A group of limb-fitting clinics needs a powered artificial forearm and hand, worked by muscle signals, for adults with small hands who have lost the left arm below the elbow. The wearers work, cycle and carry shopping, so the hand gets knocks and snatched loads. The clinics repair it at a bench with hand tools and want damage kept to small, replaceable pieces.

The fingers must settle round uneven objects, and a grip must hold without draining the battery. The palm must face different ways for a keyboard, a tray or a handlebar. The hand must come off for dressing and repair, but never by accident. The wearer puts the arm on with one hand.

The stump ends about 90 mm beyond the elbow's bony points. The elbow is 72 mm across those points and 67 mm just above them. The arm takes the clinics' stock skin electrodes: two cases of 27 x 18 x 10 mm, with 3 mm pegs spanning 35 mm. It meets sweat, dust and wiping, but is not worn in water.

This is a premium product. The maker is a small machining and printing workshop that cannot cast metal, and the volume will not pay for hardened moulds.

| Target | Value |
|---|---|
| Yearly volume | 150 |
| Complete arm | 950 g at most |
| Forearm's end to middle fingertip | 185 mm at most |
| Across the four fingers | 85 mm at most |
| Across the wrist, to pass a cuff | 60 mm at most |
| Three-digit grip; key grip | 30 N; 26 N |
| Open hand to either grip or a fist | 1 s at most |
| Static load on a finger: on the tip's pad; sideways, 40 mm from the knuckle | 32 N; 44 N |
| Static load on the thumb tip | 40 N |
| Static load on four fingers round a handle | 152 N |
| Pull along the arm | 500 N |
| Use per charge | one day, 300 grasps |
| Charging (5 V, 0.5 A, 5.5 x 2.1 mm plug) | overnight, 8 h |

**Design reasoning**

**The loads that outweigh the grip**

The hand squeezes with 30 N but must survive 152 N on a handle. The handle pulls about 98 mm beyond a wrist hinge, which makes 15 Nm there. The structure is sized by such loads and the motors by the grip. Between the two I want one cheap piece in each digit that breaks first.

**Where five motors can go**

One motor geared to all the fingers would be lighter, but the fingers would not settle round an uneven object. I give each digit its own drive: a 10 mm motor, gearhead and screw, 49 mm long.

The drives could sit in the forearm, but their tendons would have to cross a wrist that comes off, and the cells need that space. A 28 mm finger segment is too short for them. Four therefore lie in the palm, in mounts 14 mm wide, and the fifth fits the 58 mm thumb.

The screw is M3 x 0.5. Its lead angle of about 3.4 degrees is below the friction angle of steel on bronze, so it holds a grip without current. A ball screw would waste less power but would need a brake.

**One screw curls a whole finger**

The bronze nut pulls a short link, which turns the first segment through 90 degrees. A crossed steel link from the fixed knuckle post then curls the outer segment. The last finger joint is a fixed 20 degree bend, which saves a joint.

In a three-digit grip, the knuckle bent 35 degrees from straight, the nut has a lever of 8.6 mm and the pad moves 70 mm per radian. The stalled drive's 168 N gives 168 x 8.6 / 70 = 20.6 N per finger, or 41 N for two.

The drive pin rides in a 3.5 mm slot against a spring. A knock folds the finger without forcing the screw.

**A link made to break**

On a straight finger the pad moves about 97 mm per radian and the link's lever is 7.63 mm. The rated 32 N pulls the link with about 405 N. Its brass neck is 1 x 2 mm and carries 203 MPa against a yield near 350 MPa. It should part near 840 N, below the gearhead's 1.2 kN static rating. The neck is milled, because its width sets that load.

**A thumb that carries its own drive**

The thumb swings 68 degrees by hand between opposing the fingers and lying beside them. A sixth motor for this would add mass to a movement made once per task. Two sprung balls hold the chosen place, and a magnet and switch report it.

The nut bends the end joint, and two steel links to the brass wishbone make the whole thumb follow. At 37 degrees the drive gives 377 x 7.5 / 78 = 36 N at the pad. The rated 40 N, 74 mm from the axis, puts 40 x 74 / 5.52 = about 536 N in the two links together. The thumb's own brass link has a 1.4 x 2 mm neck, at an estimated 269 MPa under that load.

**The plate behind the palm**

The chassis is 7075 aluminium, 3 mm thick, with a rib that brings it to 5.8 mm. Beside the wishbone the rib narrows to 17 mm. There the 152 N makes about 10.6 Nm, and the section of about 430 mm4 sees some 90 MPa before local peaks. The rib makes that section four times as stiff as the plain plate.

**A wrist set by the other hand**

A powered rotator would compete with the cells for the space beyond the stump. I use detents: six sprung balls press into 24 flutes and hold the rotation. Their forces are radial and cancel.

The hand also bends 30 degrees each way and locks in three places. Two 3 mm hardened pins, 8.5 mm from the hinge, carry 152 x 98 / (2 x 8.5) = about 880 N each. A friction clamp would slip or need a tool. A button on the hinge's axis draws the pins.

A bayonet would release the hand at certain angles. Instead, a sprung latch lies in a groove right round the steel spigot, and only a sunk button opens it.

**Holding on to a short stump**

A liner with a locking pin would take length beyond the stump. The socket grips above the elbow's bony points instead: 72 mm wide over them and 67 mm between its wings. It is about 99 mm deep beyond those points, so the 90 mm stump fits. A silicone band behind the elbow buttons on with one hand. How the elbow gets past wings that are screwed to the shell has still to be worked out, then tried one-handed.

One M5 screw joins socket and shell. The 500 N pull puts under 7 MPa on the nylon below its head. The wing screws tighten on steel bushes, so no nylon lies in their clamp.

The electrodes sit in sealed windows, pressed on the skin by foam. Their trimmers are reached under the front panel while the arm is worn.

**Power across a joint that turns**

Two 1,300 mAh lithium cells in series sit in a padded bay beyond the stump. Five stalled motors would draw 6 A, so the main board keeps their sum under 2 A and the digits squeeze in turn. A four-band coaxial plug carries supply, ground and two muscle signals across the turning wrist. Four wires run from the main board to each digit's own board. The thumb lead is clipped at the chassis and gripped again before its plug, so the moving loop does not pull on either socket.

**Shapes that 150 a year can pay for**

- Chassis, mounts, thumb frame and the wrist's yoke and plate are milled aluminium, open to the cutter from a few sides.
- First segments are milled stainless, polished, because they are in view and take the knocks.
- Shells, covers, socket and outer segments are printed in PA12. This suits a socket that changes with each wearer and needs no mould.
- The steel links and thin plates are laser cut; holes in which a pin turns or is pressed are reamed in a jig.
- The bellows and fingertip pads are pressed in simple moulds.
- Drives, bearings, electrodes, cells, coaxial plug and hardened pins are bought.

**Building and repair**

Each finger is built complete on its mount, then fixed to the chassis with two screws and two dowels. The thumb goes on before them, with one shoulder screw. Boards, leads and covers follow, and the hand clicks onto the finished forearm last. To exchange a finger, a clinic peels the rubber bellows off the thumb's root, then takes off the palm cover, the back cover and the main board, in that order. The cells come out under the battery panel, once the battery board that shuts their bay is unscrewed.

**Check against the brief**

| Target | Verdict |
|---|---|
| 150 a year | No hardened moulds or castings; the workshop's hours for 150 have to be worked out |
| 950 g | About 860 g estimated, without leads and the boards' components; to be weighed |
| Hand length 185 mm | Met: about 163 mm |
| Across fingers 85 mm | Met: about 75 mm |
| Wrist 60 mm | Met: 52 mm over the lock button |
| Grips 30 N and 26 N | About 36 N at the thumb before joint friction; to be tested |
| 1 s to close | Met running free: fingers 12.4 mm at 16 mm/s = 0.78 s; thumb 37 degrees at 50 degrees/s = 0.74 s. At 6.6 V, the least for closing, the fingers take 0.87 s; friction, and closing all digits together into a fist, are to be tested |
| Fingertip 32 N | Missed by about 6%: an estimated 318 N on each knuckle bearing, rated 300 N static |
| Sideways 44 N | Missed narrowly: 44 x 40 / 5.8 = 303 N on each of the same bearings, with 44 N of thrust besides |
| Thumb 40 N | Neck has a margin of 1.3 on yield; to be tested |
| Handle 152 N | Chassis at 90 MPa and the lock pins' holes at 880 / (3 x 2.1) = 140 MPa hold, against about 500 MPa at yield; to be tested |
| Pull 500 N | Nylon below the screw's head holds: under 7 MPa against about 45 MPa at yield. Insert and latch have to be worked out; whole arm to be tested |
| One day, 300 grasps | Motors take 5 x 0.35 A x 2 s x 300 = 0.29 Ah; standby draw to be tested |
| Charge in 8 h | Met: about 5 h at under 0.3 A |
| Cost | Not costed |

The bearing shortfall can't stay: before release, plain flanged bushes of solid phosphor bronze, greased and of the same size, must replace the knuckles' ball bearings, which keeps the fingers narrow and puts only 318 / (3 x 4) = about 27 MPa on the bronze. The model still has the ball bearings. The bushes' side play between the finger's cheeks, and the fit of the pivot pin's thicker end beside them, have to be worked out first. The pin's tilt under the sideways load and the grip lost to friction are to be tested, and the bushes are inspected whenever a link has parted. The brass links need break and cycle tests, since the estimated peak at the finger links' eyes is about a tenth over the stress for endless life. The thumb's full travel takes 1.2 s, though no grip uses all of it. The hand is not sealed against rain, and the clinics must say whether cyclists need that. Gaps of 0.25 mm round the knuckle mounts are open, so dust and wiping are to be tested too. The wrist coupling is my own and takes no other maker's hand. The thumb shell has corners only 0.5 mm thick, which must be thickened before release.

design.py (build123d, millimetres) builds the pieces and their assembly, and ends with product, the parts list, where each made piece names the folder of its shop programs. Part 1 of 4:

FILE: design.py
"""Left below-elbow myoelectric prosthesis: forearm, quick-release bending wrist and a small five-motor hand."""

import math
from collections import namedtuple
from functools import cache

from build123d import *


# A hole: kind is drill, flat, ream or tap; sink is the diameter of its lead-in or countersink.
Bore = namedtuple("Bore", "kind d at along depth blind sink", defaults=(False, 0))
PX, NX, PY, NY, PZ, NZ = (1, 0, 0), (-1, 0, 0), (0, 1, 0), (0, -1, 0), (0, 0, 1), (0, 0, -1)
PITCH = {2: 0.4, 2.5: 0.45, 3: 0.5, 4: 0.7, 5: 0.8}  # ISO metric
SINK = {2: 4.5, 3: 6.7, 5: 11.2}  # ISO 10642 heads
RUN = 0.03  # reamed over a dowel that turns
PRESS, TURNED_PRESS = 0.02, 0.03  # interference on smooth ground dowels and on turned pins
BOND = 0.1  # glue line

# ---- Pose. Forearm: Z to the fingers from the underside of the wrist ring. Hand: X to the thumb, Y out of the palm.
RING_HEIGHT, ARM_LEAN, HAND_TURN = 217, 31.5, 51
KNUCKLE_POSE, KNUCKLE_RANGE = 7, 90
THUMB_OPEN, THUMB_RANGE, THUMB_HEADING, SWING_RANGE = 50, 60, 165, 68  # opposed, it closes midway between index and middle finger
BEND_RANGE = 30

# ---- Forearm. Rows: z, x0, x1, y0, y1, fullness.
SHELL_ROWS = [(-246, -35.5, 74, -43, 43, 3), (-222, -35.5, 68, -43, 43, 3), (-200, -35.5, 52, -42, 42, 2.7),
              (-180, -35, 39, -41, 41, 2.3), (-160, -34, 37, -40.5, 40.5, 2.2), (-135, -32.5, 35, -39, 39, 2.2),
              (-100, -30, 32, -34.5, 34.5, 2.1), (-45, -26, 27, -27, 27, 2), (0, -23.5, 23.5, -23.5, 23.5, 2)]  # depth
SHELL_SWELLS = ((-4, -185, 15, 3.5), (9, -166, 10, -1.5), (16, -188, 11, 1.8), (23, -204, 10, 1.5))  # over the elbow bones and along the wings: x, z, radius, height
SHELL_WALL, PANEL_WALL, SOCKET_WALL = 2.5, 1.4, 2
SHELL_BRIM = [(-38, -190), (-35, -203), (-27, -214), (-14, -214), (0, -215), (10, -220), (18, -231), (27, -237.5),
              (36.5, -232.5), (40.5, -218), (39.5, -198), (38.5, -184), (42, -170)]
SLEEVE_HEM = [(31, -38), (26, -62), (19, -81), (10, -104), (0, -126), (-12, -145), (-24, -159), (-32, -163), (-40, -158)]
SLEEVE_EYE = [(-30, -23), (-22, -19.5), (-12, -23.5), (-3, -35), (1.5, -50), (2, -67), (-1.5, -87), (-8, -105),
              (-18, -123), (-28, -132), (-38, -134)]
BATTERY_PANEL_EDGE = [(-31, -32), (-22, -29.5), (-13, -35), (-7.5, -47), (-6, -62), (-9, -82), (-16, -100),
                      (-24, -113), (-29, -116), (-36, -111)]
FRONT_PANEL_EDGE = [(34, -66), (28, -76), (22, -93), (15, -112), (11, -130), (12, -144), (19, -155), (30, -161), (42, -164)]
# The socket hangs on the elbow's condyles: 72 wide over them and 67 between its smooth wings above them; the way in is 64 between the soft edging.
SOCKET_ROWS = [(-246, -31.5, 71, -35.5, 35.5, 3), (-222, -31.5, 64, -35.5, 35.5, 3), (-200, -31.5, 48, -38, 38, 2.7),
               (-180, -31.2, 34.5, -37.5, 37.5, 2.3), (-160, -29.5, 32, -32, 32, 2.2), (-135, -25, 25, -25, 25, 2.1),
               (-120, -20.7, 20.7, -20.7, 20.7, 2), (-113.5, -16, 16, -16, 16, 2), (-109, -7, 7, -7, 7, 2)]
SOCKET_FLOOR, SOCKET_SWELLS = (-112, -14, 14, -14, 14, 2), ((-2, -211, 11, 1.5),)  # with room for the condyles
SOCKET_BRIM = [(-40, -205), (-32, -209), (-25, -217), (-13, -219), (0, -220), (8, -226), (16, -237), (28, -241),
               (40, -235), (45, -220), (43, -200), (38, -186), (39, -168)]
EDGING_WIDTH, EDGING_DEPTH, EDGING_CROWN = 4.6, 5, 2  # the crown lies over the socket's square edge
# One M5 screw through the bulkhead takes the rated 500 N of pull, with 7 MPa under its head; the wing screws only steady the socket.
SOCKET_PEG, PEG_COLLAR, SOCKET_SCREW, SCREW_SUNK = 13, 3, (5, 10), 0.3
INSERTS = {2: 4, 3: 4, 5: 6}  # length by thread; each is 1 mm larger than its screw
# Each wing screw is tightened on a steel bush that stands on the socket's insert, so no nylon lies in the clamp.
WING_SCREW = (34, -224)
WING_JOINT, WING_BUSH, WING_BOSS = 38.9, (4.5, 3.2, 3.5), 8  # y between shell and socket; outside, bore and length
WING_SEAT, WING_PADS = WING_JOINT + WING_BUSH[2], (11, 14)  # the band runs between these faces of socket and shell
BAND_WIDTH, BAND_DEPTH, BAND_SLANT, BAND_END = 20, 41, 43, 9
# The band swivels on the socket's outer boss. Its other end is buttoned on a stud by one of three holes, and is undone to put the arm on.
BAND_THICK, BAND_Y, BAND_ROUND, BAND_HOLES, BAND_PLAY = 1.5, (-37, 43.5), 24, (9, 0, -9), 1
STUD_NECK, STUD_HEAD = 4.6, (9, 1.7, 0.7)  # the head: across, high, chamfer
BULKHEAD_Z, BULKHEAD_THICK, LEAD_HOLE, LEAD_HOLE_AT, DRAIN_D, DRAIN_X = -104, 4.5, 10, (-4, 22), 2.5, 13
HATCH_SIZE, HATCH_Z = (41, 60), -69.4
BATTERY_PANEL_SCREWS, FRONT_PANEL_SCREWS = [(-26.6, -34.5), (-31.9, -107)], [(31.9, -85), (36.7, -140)]  # x, z
PANEL_SCREWS = BATTERY_PANEL_SCREWS + FRONT_PANEL_SCREWS
CELL_SIZE, CELL_Z, BAY_FLOOR, BAY_WALL, BAY_PLAY, CELL_PAD = (10, 25, 50), -74.2, 11, 1.6, 0.3, 1
BAY_MOUTH, BAY_LINER = BAY_FLOOR - 2 * (CELL_SIZE[0] + CELL_PAD), 0.25
CHARGER_SIZE, CHARGER_X, CHARGER_SCREW_Y = (39, 34), BAY_MOUTH - 0.7 * CELL_PAD, 16.3  # the battery board shuts the cells' bay
# A fitting in the shell's far wall: thread, flange, the wall that it grips, its nut; the radius, bearing and height of its seat.
Fitting = namedtuple("Fitting", "thread flange grip nut radius bearing z")
JACK, SWITCH = Fitting(8, 10, 3, 12, 24, 85, -27.5), Fitting(12, 14, 3.5, 16, 25.5, 48, -38)  # 19 mm apart
SWITCH_BODY, SWITCH_LUGS, SWITCH_HEAD, SWITCH_BUTTON, JACK_DEPTH = 16, 4, 1.5, 9, 13
ELECTRODE_TURN = 25  # toward the front, where their trimmers lie under the front panel
ELECTRODE_SIZE, ELECTRODE_AT, ELECTRODE_TILT, PEG_D, PEG_SPAN, PEG_Y = (18, 10, 27), (21.5, -136), 15, 3, 35, 5
SEAL_SIZE, SEAL_Y, SEAL_THICK, SEAL_GRIP, BACKING_SIZE, BACKING_SQUEEZE = (25, 42, 9), 7, 1, 0.2, (14, 20, 3), 0.9
ELECTRODE_ROUND, TRIMMER_Z, TRIMMER_D = 3, -6, 4
# ---- Wrist
RING_D, RING_FLANGE, RING_BODY, RING_DEPTH, RING_FLOOR = 47, 1, 43, 18, 2
COUPLING_THICK, COUPLING_SCREW_R = 2, 19.3
COUPLING_TOP = RING_FLANGE + COUPLING_THICK
NECK_D, NOSE_END, NOSE_LEAD, SPIGOT_FLANGE_D, END_PLAY = 25, -15, (-11, -8), 36, 0.05
# The latch lies in a groove that runs right round the spigot: at no angle does the hand come off until the sunk button is pressed.
# No spring loads it along the arm, so its own 10 N shut it; the groove is wider than its pocket on both sides, and has a lead-in.
LATCH_D, LATCH_HOLE, LATCH_THICK, LATCH_TRAVEL, LATCH_PLAY, GROOVE_LEAD = 33, 25.4, 2, 2, 0.15, 0.3
BUTTON_WIDTH, BUTTON_FACE, BUTTON_END, BUTTON_ROUND, LATCH_SPRING_Z = 10, 24.4, -10, 3, -5.5
LATCH_SPRING = dict(wire=0.6, outer=4.5, active_coils=7, free_length=11.8, fitted_length=8.6)
SPIGOT_SCREWS, YOKE_SCREW_SEAT = [(x, y) for x in (-4, 4) for y in (-7.5, 7.5)], 6.5
COAX_D, COAX_NECK, COAX_END, COAX_TOP = 12, 16, -23, 3
# A sprung ball and the flute or hole that it clicks into. Six hold the wrist's rotation with 1.1 N m, two the thumb's swing with 0.45, before friction.
# The wrist's balls press radially on the spigot's nose: their forces cancel, and their friction bears the hand's weight while the latch is open.
Detent = namedtuple("Detent", "ball hole bore radius angles spring")
WRIST_DETENT = Detent(3, 2.1, 3.1, 10, range(0, 360, 60), dict(wire=0.55, outer=2.9, active_coils=6, free_length=7.6, fitted_length=6.1))
SWING_DETENT = Detent(4, 2.9, 4.1, 5.6, (90, 90 + SWING_RANGE), dict(wire=0.75, outer=3.9, active_coils=7, free_length=11.9, fitted_length=9.3))
CLICKS, CLICK_Z, FLUTE_D, NOSE_CHAMFER, NOSE_PLAY, DETENT_SCREW = 24, -13, 2.5, (0.7, 1.2), 0.1, (4, 3)
BALL_MOUTH, BALL_LIP = 2.85, 0.4  # the lip keeps the balls in when the hand is off
WRIST_D, YOKE_Z, YOKE_LEDGE, YOKE_TOP, YOKE_PILOT, UPRIGHT_X, UPRIGHT_HALF = 39, 4.5, 5.5, 8, 1.2, (7.2, 11.7), 15.3
BEND_Z, BEND_PIN, SECTOR_X, SECTOR_R = 17, 5, (11.8, 15.2), 11.3
PLATE_Z, HAND_BASE, WIRE_HOLE, WIRE_SLOT, WIRE_X, WIRE_HOLE_Y = 22, 25, 6, 7, 1.5, -6
FOOT_SCREWS = [(-6.5, 3), (6.5, 3), (-1, 10)]
# Two hardened pins lock the bend: 152 N on the fingers puts 880 N on each, 400 MPa in the pin and 140 MPa on its hole.
LOCK_PIN, LOCK_R, LOCK_ANGLE, LOCK_HOLE, LOCK_TRAVEL, CARRIER_THICK = (3, 10), 8.5, 60, 3.07, 2.8, 3
LOCK_HEAD, LOCK_STOP, LOCK_STUD, STUD_RELIEF, LOCK_SLOT = (9, 4.6), 6.4, (3, 4), (2.3, 1.1), (1.6, 1)
LOCK_SPRING = dict(wire=0.6, outer=8, active_coils=3, free_length=11.5, fitted_length=7.5)
COLLAR_D, COLLAR_SKIN, COLLAR_FOOT, COLLAR_RIB, COLLAR_NUBS, NUB_SIZE, FOLD_GAP = 49, 47.2, 3.3, 2.4, 24, (4.2, 3.8), 1
COLLAR_WALL, COLLAR_LIP, FOLD_ROOT, RIB_HOLLOW = 0.6, 1.1, 40.8, 45.4

# ---- Palm
HAND_ROWS = [(25.1, -24, 24, -24, 24, 2), (29.5, -28.8, 27, -24.8, 21.5, 2.4), (36, -31.5, 30.5, -25.5, 16.5, (2.7, 3)),
             (46, -33, 34.5, -26.2, 10.5, (2.8, 4)), (58, -34.5, 36.3, -26.5, 7, (3, 4.5)), (75, -35, 37, -26, 6.5, (3.2, 4.5)),
             (86, -34.5, 37.5, -25, 6, (3.6, 4.5)), (95, -33, 38.3, -23.5, 2.5, 4), (101, -30, 37.3, -19, -4, 4)]
COVER_WALL, COVER_SEAM, COVER_LAP, BACK_LID, PALM_LID = 1.8, -8, 2, 10.2, 11.5
LID_WALL, LID_RIB, LAP_Z, PALM_SCREW_SEAT = 1.2, (1.6, 5.5), (58, 77), 3.2
TONGUE_DROP = 1.8  # the two steep tongues between the knuckle mounts end so far under the lid, in a land of 0.9 mm or more
BOSS_ROOT, BOSS_HOLE = 8, (1.7, 9)
SHIELD_X = 8  # beyond this the covers rise to guard the index knuckle
MEMBRANE_SIZE, MEMBRANE_Z, MEMBRANE_Y, MEMBRANE_THICK, KEY_Z, KEY_HOLE = (17, 42), 61, -25.1, 0.8, 50.5, 13
KEY_CAP = (8, 1.2)
# The key hangs in a mat of 50 Shore A, with its plunger 0.2 mm over the switch: it clicks after 0.45 mm, with about 3 N.
KEY_PLUNGER = (4, 0.3)
PALM_PAD = [(-25, 54, 4), (-8, 54, 3), (-7, 72, 8), (6, 77, 6), (26, 78, 2), (26, 86, 3), (0, 82, 20), (-25, 76, 4)]
PALM_PAD_Y, PALM_PAD_THICK, PALM_RIBS, PALM_RIB_PITCH = 5.5, 2, 5, 3
EDGE_RIB, EDGE_RIB_PITCH = (10, 1.6, 0.5), 4
EDGE_RIBS = [((-26.5, -1.2, 50), 7, 30), ((30, -1.5, 77), 3, 0)]  # on the heel's and the index finger's edge: first rib, count, slant
PALM_SCREWS = [(-14, 58), (17.5, 81.2)]
CHASSIS_Y, CHASSIS_THICK, EAR_THICK = -2, 3, 1.5
CHASSIS_FACE = CHASSIS_Y + CHASSIS_THICK
CHASSIS_EDGE = [(-15, 25), (16.5, 25), (16.5, 41, 4), (26.5, 48, 4), (27.6, 60, 6), (31.6, 70, 6), (32.5, 87, 2), (4, 86.5, 3), (-1, 82.3, 4), (-13, 82, 3),
                (-17, 79.5, 4), (-30.4, 78.5, 2), (-28.6, 64, 6), (-24.6, 45, 6)]
# A rib on the palm side doubles the plate's thickness from the foot, round the wishbone, to the knuckle mounts.
CHASSIS_RIB = [(-12, 25), (10, 25), (10, 41.4), (-2, 41.4, 4), (-2, 53.05, 5), (16, 53.05), (22, 62, 4), (22, 68, 3), (4, 68, 4), (0, 65, 4),
               (-10, 65, 4), (-10, 53.5, 4), (-19, 53.5, 3), (-19, 42, 6), (-12, 28)]
RIB_Y = 3.8
FOOT_X, FOOT_Y, FOOT_TOP, COVER_SCREWS, EAR_R = (-12, 16.5), 14, 32, [(-27.8, 51), (30.1, 54)], 2.4
BOARD_SIZE, BOARD_Z, BOARD_THICK, STANDOFF, STANDOFFS = (44, 31), 54.5, 1.6, 16, [(-12.9, 49.5), (14.9, 49.5), (1, 58)]

# ---- Fingers. Origin on the knuckle's axis, Z along the finger, Y to the palm; pairs are (y, z).
FINGERS = [("index", 6, 102), ("middle", 2, 101), ("ring", -2, 97), ("little", -6, 93.5)]  # fan angle, height
FAN_APEX, FAN_X, KNUCKLE_Y = -150, 1, -15.5
PHALANX, POST_PIN, LUG_PIN, CRANK = 28, (-4, 4.5), (4.5, 3), (6.5, 6)
PIVOT_D, DRIVE_PIN, PIN_D, PIVOT_HEAD = 3, 2.5, 2, (5, 0.8, 0.7)
HINGE_HEAD, E_CLIP = (4.4, 0.7), (1.9, 4.5, 0.5)  # DIN 6799: groove, outside, thickness
FINGER_WIDTH, FINGER_WAIST, FINGER_BACK, FINGER_ROUND = 13.6, 11.8, -6.5, 4
FORK_GAP, FORK_END, CHANNEL, CHANNEL_FLOOR, BRIDGE_END = 10.2, 8.4, 8.3, -4.5, 22.2
CHEEK_R, LOBE_R, EAR_END_R, PAD_SEAT, FOLD = 5.5, 2.7, 3.8, 5.5, 3.5
MIDDLE_LENGTHS, TIP_BEND = dict(long=21, ring=17, little=10), 20
TIP_ROWS = [(3, -5.8, 5.8, -5, 4.8, 2.4), (8, -5.7, 5.7, -4.6, 5, 2.3), (12, -5.2, 5.2, -4.1, 4.5, 2.2),
            (15, -3.9, 3.9, -3.1, 3.3, 2), (16.5, -2.2, 2.2, -1.8, 1.8, 2), (17, -0.8, 0.8, -0.7, 0.7, 2)]
TONGUE, TONGUE_R, LUG_R, CREASE, BACK_RIDGE = 8, 4.2, 3, (0.9, 0.5), (4.4, 0.4)
FLANK_OVAL = (10, 3.4, 0.3)  # sunk in both flanks across the crease
TIP_PAD_SEAT, THUMB_PAD_SEAT = (1.2, 4.5, 14, 0), (1.8, 6.5, 12, 30)  # y of the seat; z where the pad starts and where it wraps over the tip; its slant there
LINK_THICK, LINK_WIDTH, LINK_EYE = 1.5, 2.5, 2.3
FUSE_LENGTH, FUSE_THICK, FUSE_EYES = 7, 2, (2.1, 2.4)
# The fuse link's neck bears a finger's rated load and its stalled grips, and parts in an overload before the drive is harmed.
FUSE_WAIST, FUSE_BLEND, FUSE_PLAY = 1, 2, 0.2
PAD_Y, PAD_Z, PAD_CHEEK_X, PAD_CHEEK_Y, PLUNGER_D, PLUNGER_HEAD = (3.8, 9.9), (8.6, 18.8), (6.3, 7.3), 1.5, 3.5, 1.2
RETURN_SPRING = dict(wire=0.4, outer=3.3, active_coils=8, free_length=10, fitted_length=8.2)
MOUNT_WIDTH, POST_WIDTH, POST_R, POST_EYE, POST_SLOT_Z = 14, 8, 5.1, 2.7, 0.8
HOME_WIDTH, HOME_BACK = 4.6, -6.2  # the shoulder that the straight finger meets
DRIVE_Y, BARREL_HALF, BARREL_TOP, BARREL_END = 8, 5.5, -10, -37
MOUNT_WINDOW_Y = (-2.75, DRIVE_Y + BARREL_HALF + 0.25)  # where a mount passes through the covers
MOUNT_SCREWS, MOUNT_DOWELS = [(4.9, -18), (-4.9, -28)], [(-4.9, -18), (4.9, -28)]  # x, z
# The knuckle's bearings are F693 with a full complement of balls.
BEARING_D, BEARING_WIDTH, BEARING_RACE, BEARING_FLANGE, RACE_STANDOUT = 8, 4, 4.3, (9.5, 0.9), 0.15
# A spacer joins the two inner rings: the pivot pin is pressed home through cheek, rings and spacer onto an anvil under the far cheek, and not through the balls.
SPACER_LENGTH = POST_WIDTH - 2 * (BEARING_WIDTH - BEARING_FLANGE[1])
SPACER_D, SPACER_BORE = 4, 3.1  # the cross link of the shut finger passes just outside it
GUIDE_D, NUT_D, NUT_ABOVE, NUT_BELOW, CLEVIS_DEPTH = 5.5, 5.45, 2, 19, 2.4
# Each encoder is zeroed at a third of the stall current with its digit open: a finger's nut then has its collar on the step
# of its bore and 4 mm of thread on the screw, and the thumb's nut stands on its gearhead's nose.
HOME_BORE, HOME_COLLAR = 6.3, (6.2, 1.5)
MOTOR_D, MOTOR_LENGTH, GEAR_LENGTH, NOSE_D, NOSE_LENGTH, SCREW_D, SCREW_END = 10, 28, 6, 7, 4.5, 3, 21.2
MOTOR_PIN = (3.3, 2.4)  # lies across a groove in the nose: it clocks the drive and holds it on its shoulder
FINGER_TERMINALS, THUMB_TERMINALS = 4, -1  # from the motor's end to its board
TERMINALS, TERMINAL_PITCH, TERMINAL_Z, TERMINAL_Y, DRIVE_BOARD = 6, 1.27, 1.6, 5.1, (10, 21, 0.8)

# ---- Thumb. Origin on the flexion axis, Z along the thumb, Y the way it closes.
SWING_AT, THUMB_OFFSET = (12, 8, 47), 17
THUMB_LENGTH, THUMB_CRANK = 58, 7.5
FRAME_WIDTH, FRAME_BOSS, FRAME_SPINE, FRAME_EYE, FRAME_TONGUE = 8, 10.4, 2.3, 3.3, 3
BULKHEAD_END, GUIDE_END, GUIDE_BACK, FRAME_ROUNDS = 29.5, 46.2, -11.5, (5, 3)
ROUND_END = BULKHEAD_END + FRAME_ROUNDS[1] + 1.2  # where the guide's rounded back runs out
THUMB_LINK_THICK, THUMB_LINK_X, TANG = 1, 4.55, (-5, 0.5, 13.5, 10.5)
# The rated 40 N on the open thumb pull or push its two long steel links with 536 N, and they buckle at 1,270 N. Their eyes run in MoS2 grease on hardened pins.
# The short brass fuse link gives first either way, under the drive's static rating: forced open it folds, forced shut it parts.
THUMB_FUSE_WAIST, THUMB_FUSE_EYES = 1.4, (2.1, 2.6)
THUMB_ROWS = [(18, -9.3, 9.3, -14.6, 6, 2.4), (28, -8.8, 8.8, -14.1, 5.2, 2.4), (40, -8, 8, -13, 4.8, 2.5),
              (52, -7.8, 7.8, -13, 4.8, (3.2, 2.6)), (63, -7.6, 7.6, -13, 4.8, (3.2, 2.6))]
THUMB_TIP_ROWS = [(4, -7.5, 7.5, -12, 4.5, (2.5, 3)), (10, -7.6, 7.6, -11.2, 4.2, (2.4, 3.8)), (14, -7.5, 7.5, -10.4, 2.8, (2.4, 4)),
                  (17.5, -7, 7, -9.6, -0.2, (2.6, 4)), (20, -5.8, 5.8, -8.8, -3.4, 3), (21, -4, 4, -7.8, -5.6, 2.6)]
# The links' way through the shell, (y, z); with the thumb shut they stand in two notches, which end where the wall is 0.8 thick.
LINK_WAY = [(4.8, THUMB_ROWS[0][0]), (2.55, 28), (2.2, 31), (-3, THUMB_LENGTH), (-3, 70), (-10.4, 70), (-10.4, 52), (-9.1, 46), (-9.1, THUMB_ROWS[0][0])]
LINK_NOTCH = (1.6, 26)  # width, z of its end
THUMB_SLOT = (27, 30.5, 5)  # the frame's bulkhead shows through the shell's back: z of its ends, width
# The board's guard: half width, y of its edges and its roof, z of its heel, the radii of its heel and of its long edges.
GUARD_HALF, GUARD_Y, GUARD_HEEL, GUARD_ROUNDS, GUARD_WALL = 6.3, (-5.5, -17.6), -11.2, (8, 3), 1.1
GUARD_WELL = (6.6, -8.2, -1.6)  # for the plug: its width and ends
GUARD_TAPER = 4.5  # narrows the heel between the gaiter's folds
GUARD_GRIP, GRIP_BORE, GRIP_SLIT = (-12.7, -8.7), 2, 0.8  # the wires are pressed one by one through the slit into the bore that grips them
NECK_BEAD = (16, 1.5, 2)  # keeps the gaiter's neck on as the thumb closes: diameter, height, length
HUB_Z, HUB_R, WISHBONE_WIDTH, WISHBONE_ROOT = (-4, 6), 6.7, 14, -6.7
CLICK_PLATE, CLICK_RIM, CLICK_DOWEL, PLUG_SCREW = 1.5, 2.7, (-0.7, 4.5), (5, 4)
WISHBONE_ROUNDS, WISHBONE_TIP = (4, 5), HUB_Z[0] - THUMB_OFFSET
SWING_PIN, SWING_SHOULDER, SWING_LUG, PEDESTAL_X, PEDESTAL_Y, PEDESTAL_ROUNDS = 4, 20, 4, (3, 16.5), 17, (2, 5)
MAGNET_AT, SENSOR_SIZE, SENSOR_AT = (-4.7, -1.5), (1.6, 4, 3), (9, 39.7)
# Gaiter sections from its foot over the crests of its folds: reach from the swing axis, height, half width, half height, sideways shift, turn, rise.
GAITER_ROWS = [(-13, 6, 16.6, 19.6, -1, -12, 0), (-1, 5, 19.6, 21.5, -3, -12, 5), (8.8, 3.2, 19, 22.9, -2.3, -7, 13), (17.4, 2.6, 16.6, 23.1, -1, -1, 12.5),
               (27.2, 3.5, 14.6, 19.1, 0, 0, 17.5), (34.5, 7.5, 11.6, 13.2, 0, 0, 36), (36.7, 10.8, 9, 10.1, 0, 0, THUMB_OPEN)]  # the neck is stretched over the thumb
GAITER_FOLDS, FOLD_BIAS = (0, 2, 5, 5, 2, 0), (1.3, 0.37)  # depth of each fold at the flanks; its share in the web and under the thumb
GAITER_WALL, GAITER_FLANGE = 0.9, (2.5, 1.3)
THUMB_WINDOW, THUMB_WINDOW_TURN = [(-19.5, -17.2, 13), (13.8, -17.2, 6), (10.5, 24.3, 11), (-23.3, 25, 4.5)], 20

# ---- Electrics
VOLTS, MOTOR_AMPS = 7.4, 0.35
DRIVE_BUS, SENSOR_BUS = ["VBAT", "GND", "SDA", "SCL"], ["+3V3", "GND", "OPPOSED"]
WRIST_BUS = ["VBAT", "VBAT", "GND", "GND", "OPEN", "CLOSE"]
BOARD_CORNER, SOCKET_INSET, THUMB_SOCKET, CHARGER_SOCKETS = 1, 3.3, 6.6, (12.3, 5.2)
CLIP_SIZE, CLIP_BORE, CLIP_Z = (3.9, 4, 7.5), 2.6, 29.5
FINGER_SOCKETS, WRIST_LEAD_X, THUMB_LEAD_X = (16.5, 5.5, -5.5, -16.5), -2, 11


# ---- Linkages
def flexed(point, angle):
    """(y, z) after turning toward the palm."""
    c, s = math.cos(math.radians(angle)), math.sin(math.radians(angle))
    return point[0] * c + point[1] * s, point[1] * c - point[0] * s


def polar(radius, angle):
    return radius * math.cos(math.radians(angle)), radius * math.sin(math.radians(angle))


def ball_seat(detent):
    """How far the ball's centre stands off its track in a click."""
    return math.sqrt(detent.ball**2 - detent.hole**2) / 2


def ball_nest(detent):
    """From the ball's centre to the end of its spring."""
    return math.sqrt(detent.ball**2 - (detent.spring["outer"] - 2 * detent.spring["wire"]) ** 2) / 2


def lean(start, end):
    return math.degrees(math.atan2(end[0] - start[0], end[1] - start[1]))


def clevis(pin, line):
    """Where the nut's pin stands on its line for a place of the drive pin."""
    return line, pin[1] - math.sqrt(FUSE_LENGTH**2 - (pin[0] - line) ** 2)


LINK_LENGTH = math.dist(POST_PIN, (LUG_PIN[0], PHALANX + LUG_PIN[1]))


def outer_lean(knuckle):
    """The outer segment's angle that the crossed four-bar gives."""
    joint, arm = flexed((0, PHALANX), knuckle), math.hypot(*LUG_PIN)
    span = math.dist(POST_PIN, joint)
    corner = math.degrees(math.acos((span**2 + arm**2 - LINK_LENGTH**2) / (2 * span * arm)))
    return lean(POST_PIN, joint) + 180 - corner - lean((0, 0), LUG_PIN)


THUMB_PIN = flexed((-THUMB_CRANK, 0), -THUMB_RANGE / 2)
THUMB_DRIVE_PIN = (THUMB_PIN[0], THUMB_LENGTH + THUMB_PIN[1])
THUMB_CLEVIS = clevis(THUMB_DRIVE_PIN, -THUMB_CRANK)
THUMB_SHOULDER = THUMB_CLEVIS[1] - NUT_BELOW - NOSE_LENGTH
THUMB_STROKE, FINGER_HOME = -2 * THUMB_PIN[1], clevis(CRANK, DRIVE_Y)[1] - NUT_BELOW + HOME_COLLAR[1]
THUMB_ANCHOR = (-THUMB_PIN[0], THUMB_PIN[1])
WISHBONE_ANCHOR = (flexed(THUMB_ANCHOR, -THUMB_OPEN)[0] - THUMB_OFFSET, flexed(THUMB_ANCHOR, -THUMB_OPEN)[1])
THUMB_LINK_LENGTH = math.dist(THUMB_ANCHOR, THUMB_DRIVE_PIN)
CLICK_FACE = SWING_AT[2] + HUB_Z[0] - CLICK_PLATE
PEDESTAL_TOP, SWING_LUG_Z = CLICK_FACE - 2 * END_PLAY, SWING_AT[2] + HUB_Z[1] + END_PLAY
LUG_TOP = SWING_AT[2] + HUB_Z[1] + SWING_LUG
SWING_HEAD = LUG_TOP + 0.3  # the screw seats on its shoulder, and its head stays clear of the lug
SWING_BALLS = [(SWING_AT[0] + x, SWING_AT[1] + y) for x, y in (polar(SWING_DETENT.radius, angle) for angle in SWING_DETENT.angles)]
SWING_SEATS = [polar(SWING_DETENT.radius, SWING_DETENT.angles[0] - THUMB_HEADING + k * SWING_RANGE) for k in range(3)]

# ---- Frames within the hand and the forearm
KNUCKLES = [Pos(FAN_X + (z - FAN_APEX) * math.tan(math.radians(fan)), KNUCKLE_Y, z) * Rot(0, fan, 0) for _, fan, z in FINGERS]
WISHBONE = Pos(SWING_AT) * Rot(0, 0, THUMB_HEADING)
THUMB = WISHBONE * Pos(0, -THUMB_OFFSET, 0) * Rot(THUMB_OPEN, 0, 0)
LEAD_GRIP = Pos(0, *GUARD_GRIP) * Rot(35, 0, 0)
SEATS = {f: Rot(0, 0, f.bearing - 90) * Pos(0, f.radius, f.z) * Rot(-90, 0, 0) for f in (JACK, SWITCH)}
ELECTRODES = [Rot(0, 0, turn) * Pos(0, *ELECTRODE_AT) * Rot(ELECTRODE_TILT, 0, 0) for turn in (-ELECTRODE_TURN, 180 + ELECTRODE_TURN)]


def point(frame, x=0, y=0, z=0):
    return tuple(round(v, 4) for v in (frame * Pos(x, y, z)).position)


def way(frame, direction):
    return tuple(round(v, 6) for v in (frame * Pos(direction)).position - frame.position)


def cross_bore(d, at, width):
    """A reamed pin hole along X, with its lead-in."""
    return Bore("ream", d, (width / 2, *at), NX, width, sink=round(d, 1) + 0.6)


def drive_bores(y, shoulder, step, end):
    """The nut's guide, the wider bore of its collar and the seat of the gearhead's nose."""
    return [Bore("ream", GUIDE_D, (0, y, shoulder), PZ, end - shoulder), Bore("flat", HOME_BORE, (0, y, shoulder), PZ, step - shoulder, True),
            Bore("ream", NOSE_D, (0, y, shoulder), PZ, NOSE_LENGTH + 0.1, True, NOSE_D + 0.6)]


# ---- Holes
COUPLING_SCREWS = [polar(COUPLING_SCREW_R, 60 * k) for k in range(6)]
FLUTE_CHORD = math.sqrt(WRIST_DETENT.radius**2 - (WRIST_DETENT.hole / 2) ** 2)  # from the axis
FLUTES = [polar(FLUTE_CHORD + math.sqrt(FLUTE_D**2 - WRIST_DETENT.hole**2) / 2, HAND_TURN + 360 * k / CLICKS) for k in range(CLICKS)]
FLUTE_END, NOSE_BORE = NOSE_LEAD[0] - 0.2, WRIST_DETENT.radius + NOSE_PLAY
BALL_WAYS = [((*polar(RING_BODY / 2, angle), CLICK_Z), (*polar(-1, angle), 0)) for angle in WRIST_DETENT.angles]
BALL_HOLES = [hole for at, along in BALL_WAYS for hole in (
    Bore("drill", BALL_MOUTH, at, along, RING_BODY / 2 - NOSE_BORE + 0.5), Bore("drill", WRIST_DETENT.bore, at, along, RING_BODY / 2 - NOSE_BORE - BALL_LIP, True),
    Bore("tap", DETENT_SCREW[0], at, along, DETENT_SCREW[1] + 1.5, True))]
LOCK_PINS, LOCK_STATIONS = ([(side * y, BEND_Z - drop) for side in (1, -1) for drop, y in (polar(LOCK_R, LOCK_ANGLE + turn) for turn in turns)]
                            for turns in ([0], [-BEND_RANGE, 0, BEND_RANGE]))
LATCH_FLOOR, BUTTON_FLOOR = RING_FLANGE - LATCH_THICK - LATCH_PLAY, BUTTON_FACE - 2 * LATCH_THICK - LATCH_TRAVEL
LATCH_SPRING_SEAT = BUTTON_FACE - LATCH_THICK - LATCH_SPRING["fitted_length"]
RING_HOLES = [*(Bore("tap", 2, (*at, RING_FLANGE), NZ, 5, True) for at in COUPLING_SCREWS),
              Bore("flat", LATCH_SPRING["outer"] + 0.3, (0, BUTTON_FLOOR, LATCH_SPRING_Z), NY, BUTTON_FLOOR - LATCH_SPRING_SEAT, True)]
COUPLING_HOLES = [Bore("drill", 2.2, (*at, COUPLING_THICK), NZ, COUPLING_THICK, sink=SINK[2]) for at in COUPLING_SCREWS]
SPIGOT_HOLES = [Bore("tap", 2.5, (*at, YOKE_Z), NZ, 5, True) for at in SPIGOT_SCREWS]
YOKE_HOLES = [*(Bore("drill", 2.7, (*at, YOKE_Z), PZ, YOKE_TOP - YOKE_Z) for at in SPIGOT_SCREWS),
              *(Bore("flat", 4.9, (*at, YOKE_TOP), NZ, YOKE_TOP - YOKE_SCREW_SEAT, True) for at in SPIGOT_SCREWS),
              Bore("drill", WIRE_HOLE, (WIRE_X, 0, YOKE_Z - YOKE_PILOT), PZ, YOKE_TOP - YOKE_Z + YOKE_PILOT),
              Bore("ream", BEND_PIN - PRESS, (-UPRIGHT_X[1], 0, BEND_Z), PX, 2 * UPRIGHT_X[1], sink=BEND_PIN + 0.6),
              *(Bore("ream", LOCK_HOLE, (-UPRIGHT_X[1], *at), PX, UPRIGHT_X[1] - UPRIGHT_X[0], sink=LOCK_PIN[0] + 0.4) for at in LOCK_PINS)]
BUTTON_BORE = Bore("ream", BEND_PIN + RUN, (-UPRIGHT_X[1], 0, BEND_Z), PX, UPRIGHT_X[1] - UPRIGHT_X[0])
PLATE_HOLES = [*(Bore("drill", 3.2, (*at, PLATE_Z), PZ, HAND_BASE - PLATE_Z, sink=SINK[3]) for at in FOOT_SCREWS),
               Bore("ream", BEND_PIN + RUN, (-SECTOR_X[1], 0, BEND_Z), PX, 2 * SECTOR_X[1], sink=BEND_PIN + 0.6),
               *(Bore("ream", LOCK_HOLE, (-SECTOR_X[1], *at), PX, SECTOR_X[1] - SECTOR_X[0]) for at in LOCK_STATIONS)]
CARRIER_HOLES = [Bore("tap", LOCK_STUD[0], (0, BEND_Z, CARRIER_THICK), NZ, CARRIER_THICK),
                 *(Bore("ream", LOCK_PIN[0] - PRESS, (*at, CARRIER_THICK), NZ, CARRIER_THICK, sink=LOCK_PIN[0] + 0.6) for at in LOCK_PINS)]
MOUNT_HOLES = [cross_bore(BEARING_D - 0.005, (0, 0), POST_WIDTH)._replace(sink=BEARING_D + 0.3), cross_bore(PIN_D, POST_PIN, POST_WIDTH),
               *drive_bores(DRIVE_Y, BARREL_END, FINGER_HOME, BARREL_TOP),
               cross_bore(PIN_D, (DRIVE_Y + MOTOR_PIN[0], BARREL_END + MOTOR_PIN[1]), MOUNT_WIDTH),
               *(Bore("drill", 2.2, (x, DRIVE_Y + BARREL_HALF, z), NY, 2 * BARREL_HALF) for x, z in MOUNT_SCREWS),
               *(Bore("ream", PIN_D + RUN, (x, DRIVE_Y + BARREL_HALF, z), NY, 2 * BARREL_HALF, sink=2.6) for x, z in MOUNT_DOWELS)]
ON_CHASSIS = CHASSIS_FACE - KNUCKLE_Y
CHASSIS_HOLES = [*(Bore("tap", 2, point(k, x, ON_CHASSIS, z), NY, CHASSIS_THICK) for k in KNUCKLES for x, z in MOUNT_SCREWS),
                 *(Bore("ream", PIN_D, point(k, x, ON_CHASSIS, z), NY, CHASSIS_THICK, sink=2.6) for k in KNUCKLES for x, z in MOUNT_DOWELS),
                 *(Bore("tap", 2, (x, CHASSIS_FACE, z), NY, CHASSIS_THICK) for x, z in PALM_SCREWS),
                 *(Bore("tap", 2, (x, CHASSIS_Y, z), PY, (RIB_Y if x < PEDESTAL_X[0] else CHASSIS_FACE) - CHASSIS_Y) for x, z in STANDOFFS),
                 *(Bore("drill", 2.4, (x, CHASSIS_Y + EAR_THICK, z), NY, EAR_THICK) for x, z in COVER_SCREWS),
                 *(Bore("tap", 3, (*at, HAND_BASE), PZ, 6, True) if at[1] < RIB_Y else
                   Bore("tap", 3, (*at, HAND_BASE), PZ, FOOT_TOP - HAND_BASE) for at in FOOT_SCREWS),
                 Bore("tap", 3, (*SWING_AT[:2], HAND_BASE), PZ, SWING_HEAD - SWING_SHOULDER - HAND_BASE),
                 *(Bore("tap", PLUG_SCREW[0], (*at, HAND_BASE), PZ, PLUG_SCREW[1] + 1.5, True) for at in SWING_BALLS),
                 *(Bore("drill", SWING_DETENT.bore, (*at, HAND_BASE), PZ, PEDESTAL_TOP - HAND_BASE) for at in SWING_BALLS)]
SWING_BORE = Bore("flat", SWING_PIN, (*SWING_AT[:2], LUG_TOP), NZ, LUG_TOP - SWING_HEAD + SWING_SHOULDER, True, SWING_PIN + 0.6)
SEGMENT_HOLES = [cross_bore(PIVOT_D, (0, z), FINGER_WIDTH) for z in (0, PHALANX)]
OUTER_HOLES = [cross_bore(PIVOT_D + 0.1, (0, 0), TONGUE), cross_bore(PIN_D, LUG_PIN, TONGUE)]
NUT_THREAD = Bore("tap", SCREW_D, (0, 0, -NUT_BELOW), PZ, 17.2, True)
NUT_HOLES = [Bore("ream", PIN_D - PRESS, (NUT_D / 2, 0, 0), NX, NUT_D)]
WISHBONE_HOLES = [Bore("ream", SWING_PIN + RUN, (0, 0, HUB_Z[0]), PZ, HUB_Z[1] - HUB_Z[0], sink=SWING_PIN + 0.6),
                  Bore("ream", PIN_D, (*CLICK_DOWEL, HUB_Z[0]), PZ, 4.6, True, 2.6),
                  Bore("flat", 3.1, (*MAGNET_AT, HUB_Z[0]), PZ, 1.2, True),
                  cross_bore(PIVOT_D - PRESS, (-THUMB_OFFSET, 0), WISHBONE_WIDTH), cross_bore(PIN_D, WISHBONE_ANCHOR, WISHBONE_WIDTH)]
FRAME_HOLES = [cross_bore(PIVOT_D + RUN, (0, 0), FRAME_BOSS), cross_bore(PIVOT_D + RUN, (0, THUMB_LENGTH), FRAME_TONGUE),
               *drive_bores(-THUMB_CRANK, THUMB_SHOULDER, THUMB_SHOULDER + NOSE_LENGTH + HOME_COLLAR[1] + THUMB_STROKE, GUIDE_END),
               cross_bore(PIN_D, (MOTOR_PIN[0] - THUMB_CRANK, THUMB_SHOULDER + MOTOR_PIN[1]), FRAME_BOSS)]
CORE_HOLES = [cross_bore(PIVOT_D - PRESS, (0, 0), FRAME_WIDTH), cross_bore(DRIVE_PIN + RUN, THUMB_PIN, FRAME_WIDTH)]

# A flat link: centres, thickness, waist, the radii of its eyes, the diameters of their holes and the radius between waist and eye.
Link = namedtuple("Link", "length thick waist eyes holes blend", defaults=(LINK_WIDTH / 2,))
CROSS_LINK = Link(LINK_LENGTH, LINK_THICK, LINK_WIDTH, (LINK_EYE, LINK_EYE), (PIN_D + RUN, PIN_D + RUN))
FUSE_LINK = Link(FUSE_LENGTH, FUSE_THICK, FUSE_WAIST, FUSE_EYES, (PIN_D + RUN, DRIVE_PIN + RUN), FUSE_BLEND)
THUMB_FUSE_LINK = FUSE_LINK._replace(waist=THUMB_FUSE_WAIST, eyes=THUMB_FUSE_EYES)
THUMB_LINK = Link(THUMB_LINK_LENGTH, THUMB_LINK_THICK, LINK_WIDTH, (LINK_EYE, DRIVE_PIN), (PIN_D + RUN, DRIVE_PIN + RUN))


def link_holes(link):
    return [Bore("ream", d, (x, 0, link.thick), NZ, link.thick) for x, d in zip((0, link.length), link.holes)]


# ---- Sketches and features that many pieces use
SIDE = Plane.YZ  # (y, z), along +X
FRONT = Plane.XZ  # (x, z), along -Y


def at_y(y):
    return FRONT.offset(-y)


def at_z(z):
    return Plane.XY.offset(z)


def outline(plane, corners):
    """A polygon of corners (u, v) or (u, v, radius)."""
    with BuildSketch(plane) as sketch:
        flat = [c[:2] for c in corners]
        clockwise = sum(a[0] * b[1] - b[0] * a[1] for a, b in zip(flat, flat[1:] + flat[:1])) < 0
        Polygon(*(flat[::-1] if clockwise else flat), align=None)
        for u, v, radius in (c for c in corners if len(c) == 3):
            fillet(sketch.vertices().sort_by_distance((u, v, 0))[0], radius)
    return sketch.sketch


def belt(plane, wheels):
    """The outline of a belt led anticlockwise round wheels (u, v, radius); radius 0 is a corner, a negative one a hollow."""
    spans = []
    for (u0, v0, r0), (u1, v1, r1) in zip(wheels, wheels[1:] + wheels[:1]):
        heading = math.atan2(v1 - v0, u1 - u0) - math.asin((r1 - r0) / math.hypot(u1 - u0, v1 - v0))
        out = Vector(math.sin(heading), -math.cos(heading))
        spans.append((Vector(u0, v0) + out * r0, Vector(u1, v1) + out * r1, r1))
    with BuildSketch(plane) as sketch:
        with BuildLine():
            for (start, end, radius), (onward, _, _) in zip(spans, spans[1:] + spans[:1]):
                Line(start, end)
                if radius:
                    TangentArc(end, onward, tangent=end - start)
        make_face()
    return sketch.sketch


def swoop(plane, curve, *corners):
    """A smooth curve, closed by straight lines through the corners."""
    with BuildSketch(plane) as sketch:
        with BuildLine():
            Spline(*curve)
            Polyline(curve[-1], *corners, curve[0])
        make_face()
    return sketch.sketch


def slot(plane, start, end, width):
    return belt(plane, [(*start, width / 2), (*end, width / 2)])

def block(x, y, z, mode=Mode.ADD):
    """A box between pairs of coordinates."""
    with Locations((sum(x) / 2, sum(y) / 2, sum(z) / 2)):
        Box(abs(x[1] - x[0]), abs(y[1] - y[0]), abs(z[1] - z[0]), mode=mode)


def rod(d, at, along, length, mode=Mode.ADD, end_d=None):
    """A cylinder, or a cone, from a point along a direction."""
    with Locations(Plane(at, z_dir=along)):
        if end_d is None:
            Cylinder(d / 2, length, align=(Align.CENTER, Align.CENTER, Align.MIN), mode=mode)
        else:
            Cone(d / 2, end_d / 2, length, align=(Align.CENTER, Align.CENTER, Align.MIN), mode=mode)


def turned(profile, mode=Mode.ADD):
    """Revolves corners (radius, z) about Z."""
    revolve(outline(FRONT, profile), Axis.Z, mode=mode)


def pilot(hole):
    """Diameter and depth of the drill that makes or precedes a hole."""
    if hole.kind == "tap":
        return hole.d - PITCH[hole.d], hole.depth + 2 * PITCH[hole.d] * hole.blind
    if hole.kind == "ream":
        return round(hole.d, 1) - (0.2 if hole.d > 2.5 else 0.1), hole.depth + 0.6 * hole.blind
    return hole.d, hole.depth


def bores(holes):
    for hole in holes:
        d, depth = pilot(hole)
        mouth = [(hole.sink / 2, 0), (hole.d / 2, (hole.sink - hole.d) / 2)] if hole.sink else [(hole.d / 2, 0)]
        floor = [(0, hole.depth)]
        if hole.blind and hole.kind != "flat":
            floor = [(d / 2, hole.depth), (d / 2, depth)] * (d < hole.d) + [(0, depth + 0.3 * d * (d < GUIDE_D))]
        plane = Plane(hole.at, z_dir=hole.along)
        profile = outline(Plane(hole.at, plane.x_dir, -plane.y_dir), [(0, 0), *mouth, (hole.d / 2, hole.depth), *floor])
        revolve(profile, Axis(hole.at, hole.along), mode=Mode.SUBTRACT)


def even(rows, count, steps=None):
    """Rows at even steps, on curves that pass through the given ones and never overshoot them."""
    steps = steps or [math.hypot(b[0] - a[0], max(abs(v - u) for u, v in zip(a[1:5], b[1:5]))) for a, b in zip(rows, rows[1:])]
    rates = [[(v - u) / h for u, v in zip(a, b)] for a, b, h in zip(rows, rows[1:], steps)]
    slopes = [rates[0], *([2 * p * q / (p + q) if p * q > 0 else 0 for p, q in zip(a, b)] for a, b in zip(rates, rates[1:])), rates[-1]]
    out = []
    for i in range(count):
        s, k = i * sum(steps) / (count - 1), 0
        while k < len(steps) - 1 and s > steps[k]:
            s, k = s - steps[k], k + 1
        t, h = s / steps[k], steps[k]
        out.append([(1 + 2 * t) * (1 - t) ** 2 * a + t * (1 - t) ** 2 * h * p + t * t * (3 - 2 * t) * b + t * t * (t - 1) * h * q
                    for a, b, p, q in zip(rows[k], rows[k + 1], slopes[k], slopes[k + 1])])
    return out


def section(frame, x0, x1, y0, y1, back, front, swell=lambda x: 0, count=24, seam=90):
    """A closed curve in the frame's XY plane; fullness 2 is an ellipse, 4 nearly square."""
    points = []
    for k in range(count):
        c, s = polar(1, seam + 360 * k / count)
        n = front if s > 0 else back
        reach = (abs(c) ** n + abs(s) ** n) ** (-1 / n)
        x = (x0 + x1 + (x1 - x0) * reach * c) / 2
        points.append((frame * Pos(x, (y0 + y1 + (y1 - y0) * reach * s) / 2 + swell(x) * s, 0)).position)
    return Wire([Edge.make_spline(points, periodic=True, parameters=list(range(count + 1)))])


def skin(rows, grow=0.0, count=14, frame=lambda z: Pos(0, 0, z), swells=(), past=(0, 0)):
    """A smooth solid through rows (z, x0, x1, y0, y1, fullness), grown all round, its ends moved out by past."""
    rows = even([(*r[:5], *(r[5] if isinstance(r[5], tuple) else (r[5], r[5]))) for r in rows], count)
    wires = []
    for k, row in enumerate(rows):
        a, b = rows[max(k - 1, 0)], rows[min(k + 1, count - 1)]
        sides = [row[i] + grow * (-1) ** i * math.hypot(1, (b[i] - a[i]) / (b[0] - a[0])) for i in range(1, 5)]
        z = row[0] - past[0] * (k == 0) + past[1] * (k == count - 1)
        swell = lambda x: sum(high * math.exp(-(math.dist((x, z), (sx, sz)) / radius) ** 2) for sx, sz, radius, high in swells)
        wires.append(section(frame(z), *sides, *row[5:], swell))
    return Solid.make_loft(wires)


# ---- Forearm
ACROSS = 60  # reaches past both sides of the forearm


def inward(x):
    return NX if x > 0 else PX


@cache
def forearm_skin(grow, past=0):
    return skin(SHELL_ROWS, grow, 28, swells=SHELL_SWELLS, past=(past, past))


@cache
def socket_skin(grow):
    return skin(SOCKET_ROWS, grow, 24, swells=SOCKET_SWELLS)


def beyond(brim):
    return swoop(FRONT, brim, (90, brim[-1][1]), (90, -260), (-50, -260))


def along_brim(middle, brim, corners, count=32):
    """A section led right round a brim, on the middle of its wall; corners are (out of the wall, beyond the brim)."""
    with BuildPart() as half:
        add(middle)
        extrude(beyond(brim), ACROSS, both=True, mode=Mode.SUBTRACT)
        split(bisect_by=FRONT)
    wall, edge = middle.faces().sort_by(SortBy.AREA)[-1], half.edges().sort_by(Axis.Y)[0]
    points = [edge @ (k / count) for k in range(count + 1)][::1 if (edge @ 0).X < 0 else -1]
    points += [Vector(p.X, -p.Y, p.Z) for p in points[-2:0:-1]]
    path, rail = (Edge.make_spline([p + wall.normal_at(p) * out for p in points], periodic=True, parameters=list(range(len(points) + 1))) for out in (0, 1))
    return Solid.sweep(outline(Plane(path @ 0, rail @ 0 - path @ 0, path % 0), corners).face(), path, mode=rail)


def trim_brim(middle, brim, back):
    """Cuts a wall off along its brim, and squares the edge so far behind it."""
    extrude(beyond(brim), ACROSS, both=True, mode=Mode.SUBTRACT)
    add(along_brim(middle, brim, [(-2.2, -back), (2.2, -back), (2.2, 5), (-2.2, 5)]), mode=Mode.SUBTRACT)


def make_forearm_shell():
    (wing_x, wing_z), bay = WING_SCREW, CELL_SIZE[1] / 2 + BAY_PLAY
    bay_top, backing = CELL_Z + CELL_SIZE[2] / 2 + BAY_PLAY + BAY_WALL, ELECTRODE_SIZE[1] + BACKING_SIZE[2] - BACKING_SQUEEZE
    with BuildPart() as room:
        add(forearm_skin(-SHELL_WALL, 1))
        block((-ACROSS, ACROSS), (-ACROSS, ACROSS), (BULKHEAD_Z, BULKHEAD_Z + BULKHEAD_THICK), Mode.SUBTRACT)
        block((BAY_FLOOR, BAY_FLOOR + BAY_WALL), (-ACROSS, ACROSS), (BULKHEAD_Z, bay_top), Mode.SUBTRACT)
        rod(SOCKET_PEG + 12, (0, 0, BULKHEAD_Z), NZ, PEG_COLLAR, Mode.SUBTRACT, SOCKET_PEG + 6)
        for fitting, seat in SEATS.items():
            rod(fitting.nut + 2, point(seat, z=-fitting.grip), way(seat, PZ), 10, Mode.SUBTRACT)
        for x, z in PANEL_SCREWS:
            rod(7, (x, 0, z), inward(x), 7.5, Mode.SUBTRACT)
        for side in (1, -1):
            rod(WING_PADS[1], (wing_x, side * WING_JOINT, wing_z), (0, side, 0), 5, Mode.SUBTRACT)
        with Locations(*(place * Pos(0, backing + 4, 0) for place in ELECTRODES)):  # ramps that squeeze the electrodes' pads as the socket goes in
            Box(BACKING_SIZE[0] + 2, 8, BACKING_SIZE[1] + 2, mode=Mode.SUBTRACT)
    with BuildPart() as shell:
        add(forearm_skin(0))
        add(room.part, mode=Mode.SUBTRACT)
        trim_brim(forearm_skin(-SHELL_WALL / 2), SHELL_BRIM, 0.4)
        rod(RING_BODY + 2 * BOND, (0, 0, 0), NZ, RING_DEPTH + 1, Mode.SUBTRACT)
        extrude(button_recess(0.5), -10, mode=Mode.SUBTRACT)
        with BuildSketch(SIDE.offset(BAY_MOUTH)):  # battery hatch
            with Locations((0, HATCH_Z)):
                RectangleRounded(*HATCH_SIZE, 5)
        extrude(amount=-25, mode=Mode.SUBTRACT)
        for side in (1, -1):
            block((BAY_MOUTH, BAY_FLOOR), (side * bay, side * (bay + BAY_WALL)), (BULKHEAD_Z, bay_top))
            block((BAY_MOUTH, BAY_FLOOR), (side * (bay - 3.5), side * bay), (bay_top - BAY_WALL, bay_top))
            rod(LEAD_HOLE, (LEAD_HOLE_AT[0], side * LEAD_HOLE_AT[1], BULKHEAD_Z), PZ, BULKHEAD_THICK, Mode.SUBTRACT)
            face = 6.4 if side < 0 else STUD_HEAD[0] + 0.2
            rod(face, (wing_x, side * WING_SEAT, wing_z), (0, -side, 0), 1)
            rod(face, (wing_x, side * WING_SEAT, wing_z), (0, side, 0), 5, Mode.SUBTRACT)
            rod(WING_BUSH[0] + 0.1, (wing_x, side * WING_JOINT, wing_z), (0, side, 0), 10, Mode.SUBTRACT)
            rod(6.4, (CHARGER_X, side * CHARGER_SCREW_Y, CELL_Z), PX, 9)
            rod(3, (CHARGER_X, side * CHARGER_SCREW_Y, CELL_Z), PX, INSERTS[2] + 1, Mode.SUBTRACT)
        bores([Bore("flat", SOCKET_PEG + 0.3, (0, 0, BULKHEAD_Z - PEG_COLLAR), PZ, PEG_COLLAR, True, SOCKET_PEG + 2.3),
               Bore("drill", SOCKET_SCREW[0] + 0.3, (0, 0, BULKHEAD_Z + BULKHEAD_THICK), NZ, BULKHEAD_THICK, sink=SINK[SOCKET_SCREW[0]] + 2 * SCREW_SUNK)])
        rod(DRAIN_D, (DRAIN_X, 0, BULKHEAD_Z - DRAIN_D / 2 - 0.1), PY, ACROSS, Mode.SUBTRACT)  # drains the room round the socket as the arm hangs
        for fitting, seat in SEATS.items():
            rod(fitting.thread + 0.3, point(seat), way(seat, NZ), fitting.grip, Mode.SUBTRACT)
            rod(fitting.nut + 0.6, point(seat, z=-fitting.grip), way(seat, NZ), 5, Mode.SUBTRACT)
            rod(fitting.flange + 0.6, point(seat), way(seat, PZ), 5, Mode.SUBTRACT)
        for x, z in PANEL_SCREWS:
            rod(3, (x, 0, z), inward(x), 8, Mode.SUBTRACT)
        for place in ELECTRODES:  # with the front panel off, a screwdriver sets each gain while the arm is worn
            rod(TRIMMER_D + 0.5, point(place, 0, ELECTRODE_SIZE[1], TRIMMER_Z), way(place, PY), 12, Mode.SUBTRACT)
    return shell.part


@cache
def panel_layer():
    with BuildPart() as layer:
        add(forearm_skin(BOND + PANEL_WALL))
        add(forearm_skin(BOND, 1), mode=Mode.SUBTRACT)
    return layer.part


def make_forearm_sleeve():
    with BuildPart() as sleeve:
        add(panel_layer())
        extrude(swoop(FRONT, SLEEVE_HEM, (-40, 5), (31, 5)), ACROSS, both=True, mode=Mode.INTERSECT)
        extrude(swoop(FRONT, SLEEVE_EYE), ACROSS, both=True, mode=Mode.SUBTRACT)
        for fitting, seat in SEATS.items():
            rod(fitting.flange + 0.6, point(seat, z=-5), way(seat, PZ), 10, Mode.SUBTRACT)
        extrude(button_recess(2), -10, mode=Mode.SUBTRACT)
    return sleeve.part


def screwed_panel(edge, screws):
    with BuildPart() as panel:
        add(panel_layer())
        extrude(swoop(FRONT, edge), ACROSS, both=True, mode=Mode.INTERSECT)
        for x, z in screws:
            rod(SINK[2], (x, 0, z), inward(-x), 2, Mode.SUBTRACT)
            bores([Bore("drill", 2.3, (x, 0, z), inward(x), 4, sink=SINK[2])])
    return panel.part


def make_battery_panel():
    return screwed_panel(BATTERY_PANEL_EDGE, BATTERY_PANEL_SCREWS)


def make_front_panel():
    return screwed_panel(FRONT_PANEL_EDGE, FRONT_PANEL_SCREWS)


def make_inner_socket():
    (wide, thick, long), (wing_x, wing_z) = ELECTRODE_SIZE, WING_SCREW
    with BuildPart() as socket:
        add(socket_skin(0))
        rod(SOCKET_PEG, (0, 0, BULKHEAD_Z), NZ, BULKHEAD_Z - SOCKET_FLOOR[0] - 1)
        rod(SOCKET_SCREW[0] + 1, (0, 0, BULKHEAD_Z), NZ, INSERTS[SOCKET_SCREW[0]] + 0.5, Mode.SUBTRACT)
        for side in (1, -1):  # bosses with blind inserts: no metal reaches the skin
            rod(WING_PADS[0], (wing_x, side * (-BAND_Y[0] - 0.2), wing_z), (0, -side, 0), 5)
            rod(WING_BOSS, (wing_x, side * WING_JOINT, wing_z), (0, -side, 0), 5)
            rod(4, (wing_x, side * WING_JOINT, wing_z), (0, -side, 0), INSERTS[3] + 1, Mode.SUBTRACT)
        with BuildSketch(*(Plane(place * at_y(SEAL_Y).location) for place in ELECTRODES)):
            RectangleRounded(*SEAL_SIZE)
        extrude(amount=thick)
        add(skin(SOCKET_ROWS[:-1] + [SOCKET_FLOOR], -SOCKET_WALL, 24, swells=SOCKET_SWELLS, past=(1, 0)), mode=Mode.SUBTRACT)
        trim_brim(socket_skin(-SOCKET_WALL / 2), SOCKET_BRIM, EDGING_CROWN + BOND)
        with BuildSketch(*(Plane(place * FRONT.location) for place in ELECTRODES)):
            RectangleRounded(wide + 0.4, long + 0.4, ELECTRODE_ROUND + 0.2)
        extrude(amount=thick, both=True, mode=Mode.SUBTRACT)
        for place in ELECTRODES:  # the electrode's pegs stop on the floors of these grooves
            extrude(slot(Plane(place), (0, PEG_Y), (0, thick), PEG_D), PEG_SPAN / 2 + 0.3, both=True, mode=Mode.SUBTRACT)
    return socket.part


def make_brim_edging():
    """A soft round lip between the socket's edge and the skin."""
    half, slit = EDGING_WIDTH / 2, SOCKET_WALL / 2 + BOND
    flank = [(slit, -EDGING_CROWN), (slit, -EDGING_DEPTH), (half, -EDGING_DEPTH, 1), (half, 0, half - 0.2)]
    with BuildPart() as edging:
        add(along_brim(socket_skin(-SOCKET_WALL / 2), SOCKET_BRIM, flank + [(-u, *rest) for u, *rest in flank[::-1]]))
    return edging.part


def make_elbow_band():
    """Silicone of 30 Shore A: the straightened arm stretches it by a third, with 7 N. Origin between the wing screws; the loop hangs toward -Z."""
    near, far = BAND_Y
    tail, out = BAND_HOLES[0] + BAND_END, BAND_THICK
    with BuildPart() as band:
        extrude(outline(SIDE, [(near, BAND_END), (near, -BAND_DEPTH, BAND_ROUND), (far, -BAND_DEPTH, BAND_ROUND), (far, tail), (far + out, tail),
                               (far + out, -BAND_DEPTH - out, BAND_ROUND + out), (near - out, -BAND_DEPTH - out, BAND_ROUND + out), (near - out, BAND_END)]),
                BAND_WIDTH / 2, both=True)
        fillet(band.edges().filter_by(Axis.Y).filter_by_position(Axis.Z, 0, tail), BAND_END)
        rod(WING_BOSS + BAND_PLAY, (0, near, 0), NY, out, Mode.SUBTRACT)
        for z in BAND_HOLES:
            rod(STUD_NECK + BAND_PLAY, (0, far, z), PY, out, Mode.SUBTRACT)
    return band.part


STUD_GROOVE = (BAND_Y[1] - WING_SEAT - 0.05, BAND_Y[1] - WING_SEAT + BAND_THICK + 0.05)
STUD_TOP = STUD_GROOVE[1] + STUD_HEAD[1]


def make_band_stud():
    (low, high), radius, edge = STUD_GROOVE, STUD_HEAD[0] / 2, STUD_HEAD[2]
    with BuildPart() as stud:
        turned(solid_of([(radius, 0), (radius, low), (STUD_NECK / 2, low), (STUD_NECK / 2, high), (radius, high), (radius, STUD_TOP - edge), (radius - edge, STUD_TOP)]))
        bores([Bore("drill", WING_BUSH[1], (0, 0, STUD_TOP), NZ, STUD_TOP, sink=SINK[3])])
    return stud.part


def make_wing_bush():
    outside, bore, long = WING_BUSH
    with BuildPart() as bush:
        rod(outside, (0, 0, 0), PZ, long)
        rod(bore, (0, 0, 0), PZ, long, Mode.SUBTRACT)
    return bush.part


def make_electrode():
    wide, thick, long = ELECTRODE_SIZE
    with BuildPart() as electrode:
        with BuildSketch(at_y(thick)):
            RectangleRounded(wide, long, ELECTRODE_ROUND)
        extrude(amount=thick - 0.5)
        for z in (-9, 0, 9):  # skin contacts
            block((-6, 6), (0, 1), (z - 2, z + 2))
        rod(PEG_D, (0, PEG_Y, -PEG_SPAN / 2), PZ, PEG_SPAN)
        rod(TRIMMER_D, (0, thick, TRIMMER_Z), NY, 0.6, Mode.SUBTRACT)  # gain trimmer
    return electrode.part


def make_electrode_seal():
    """Bonded round the socket's window and stretched round the electrode: it keeps sweat in the socket"""
    wide, _, long = ELECTRODE_SIZE
    with BuildPart() as seal:
        with BuildSketch():
            RectangleRounded(*SEAL_SIZE)
            RectangleRounded(wide - 2 * SEAL_GRIP, long - 2 * SEAL_GRIP, ELECTRODE_ROUND - SEAL_GRIP, mode=Mode.SUBTRACT)
        extrude(amount=SEAL_THICK)
    return seal.part
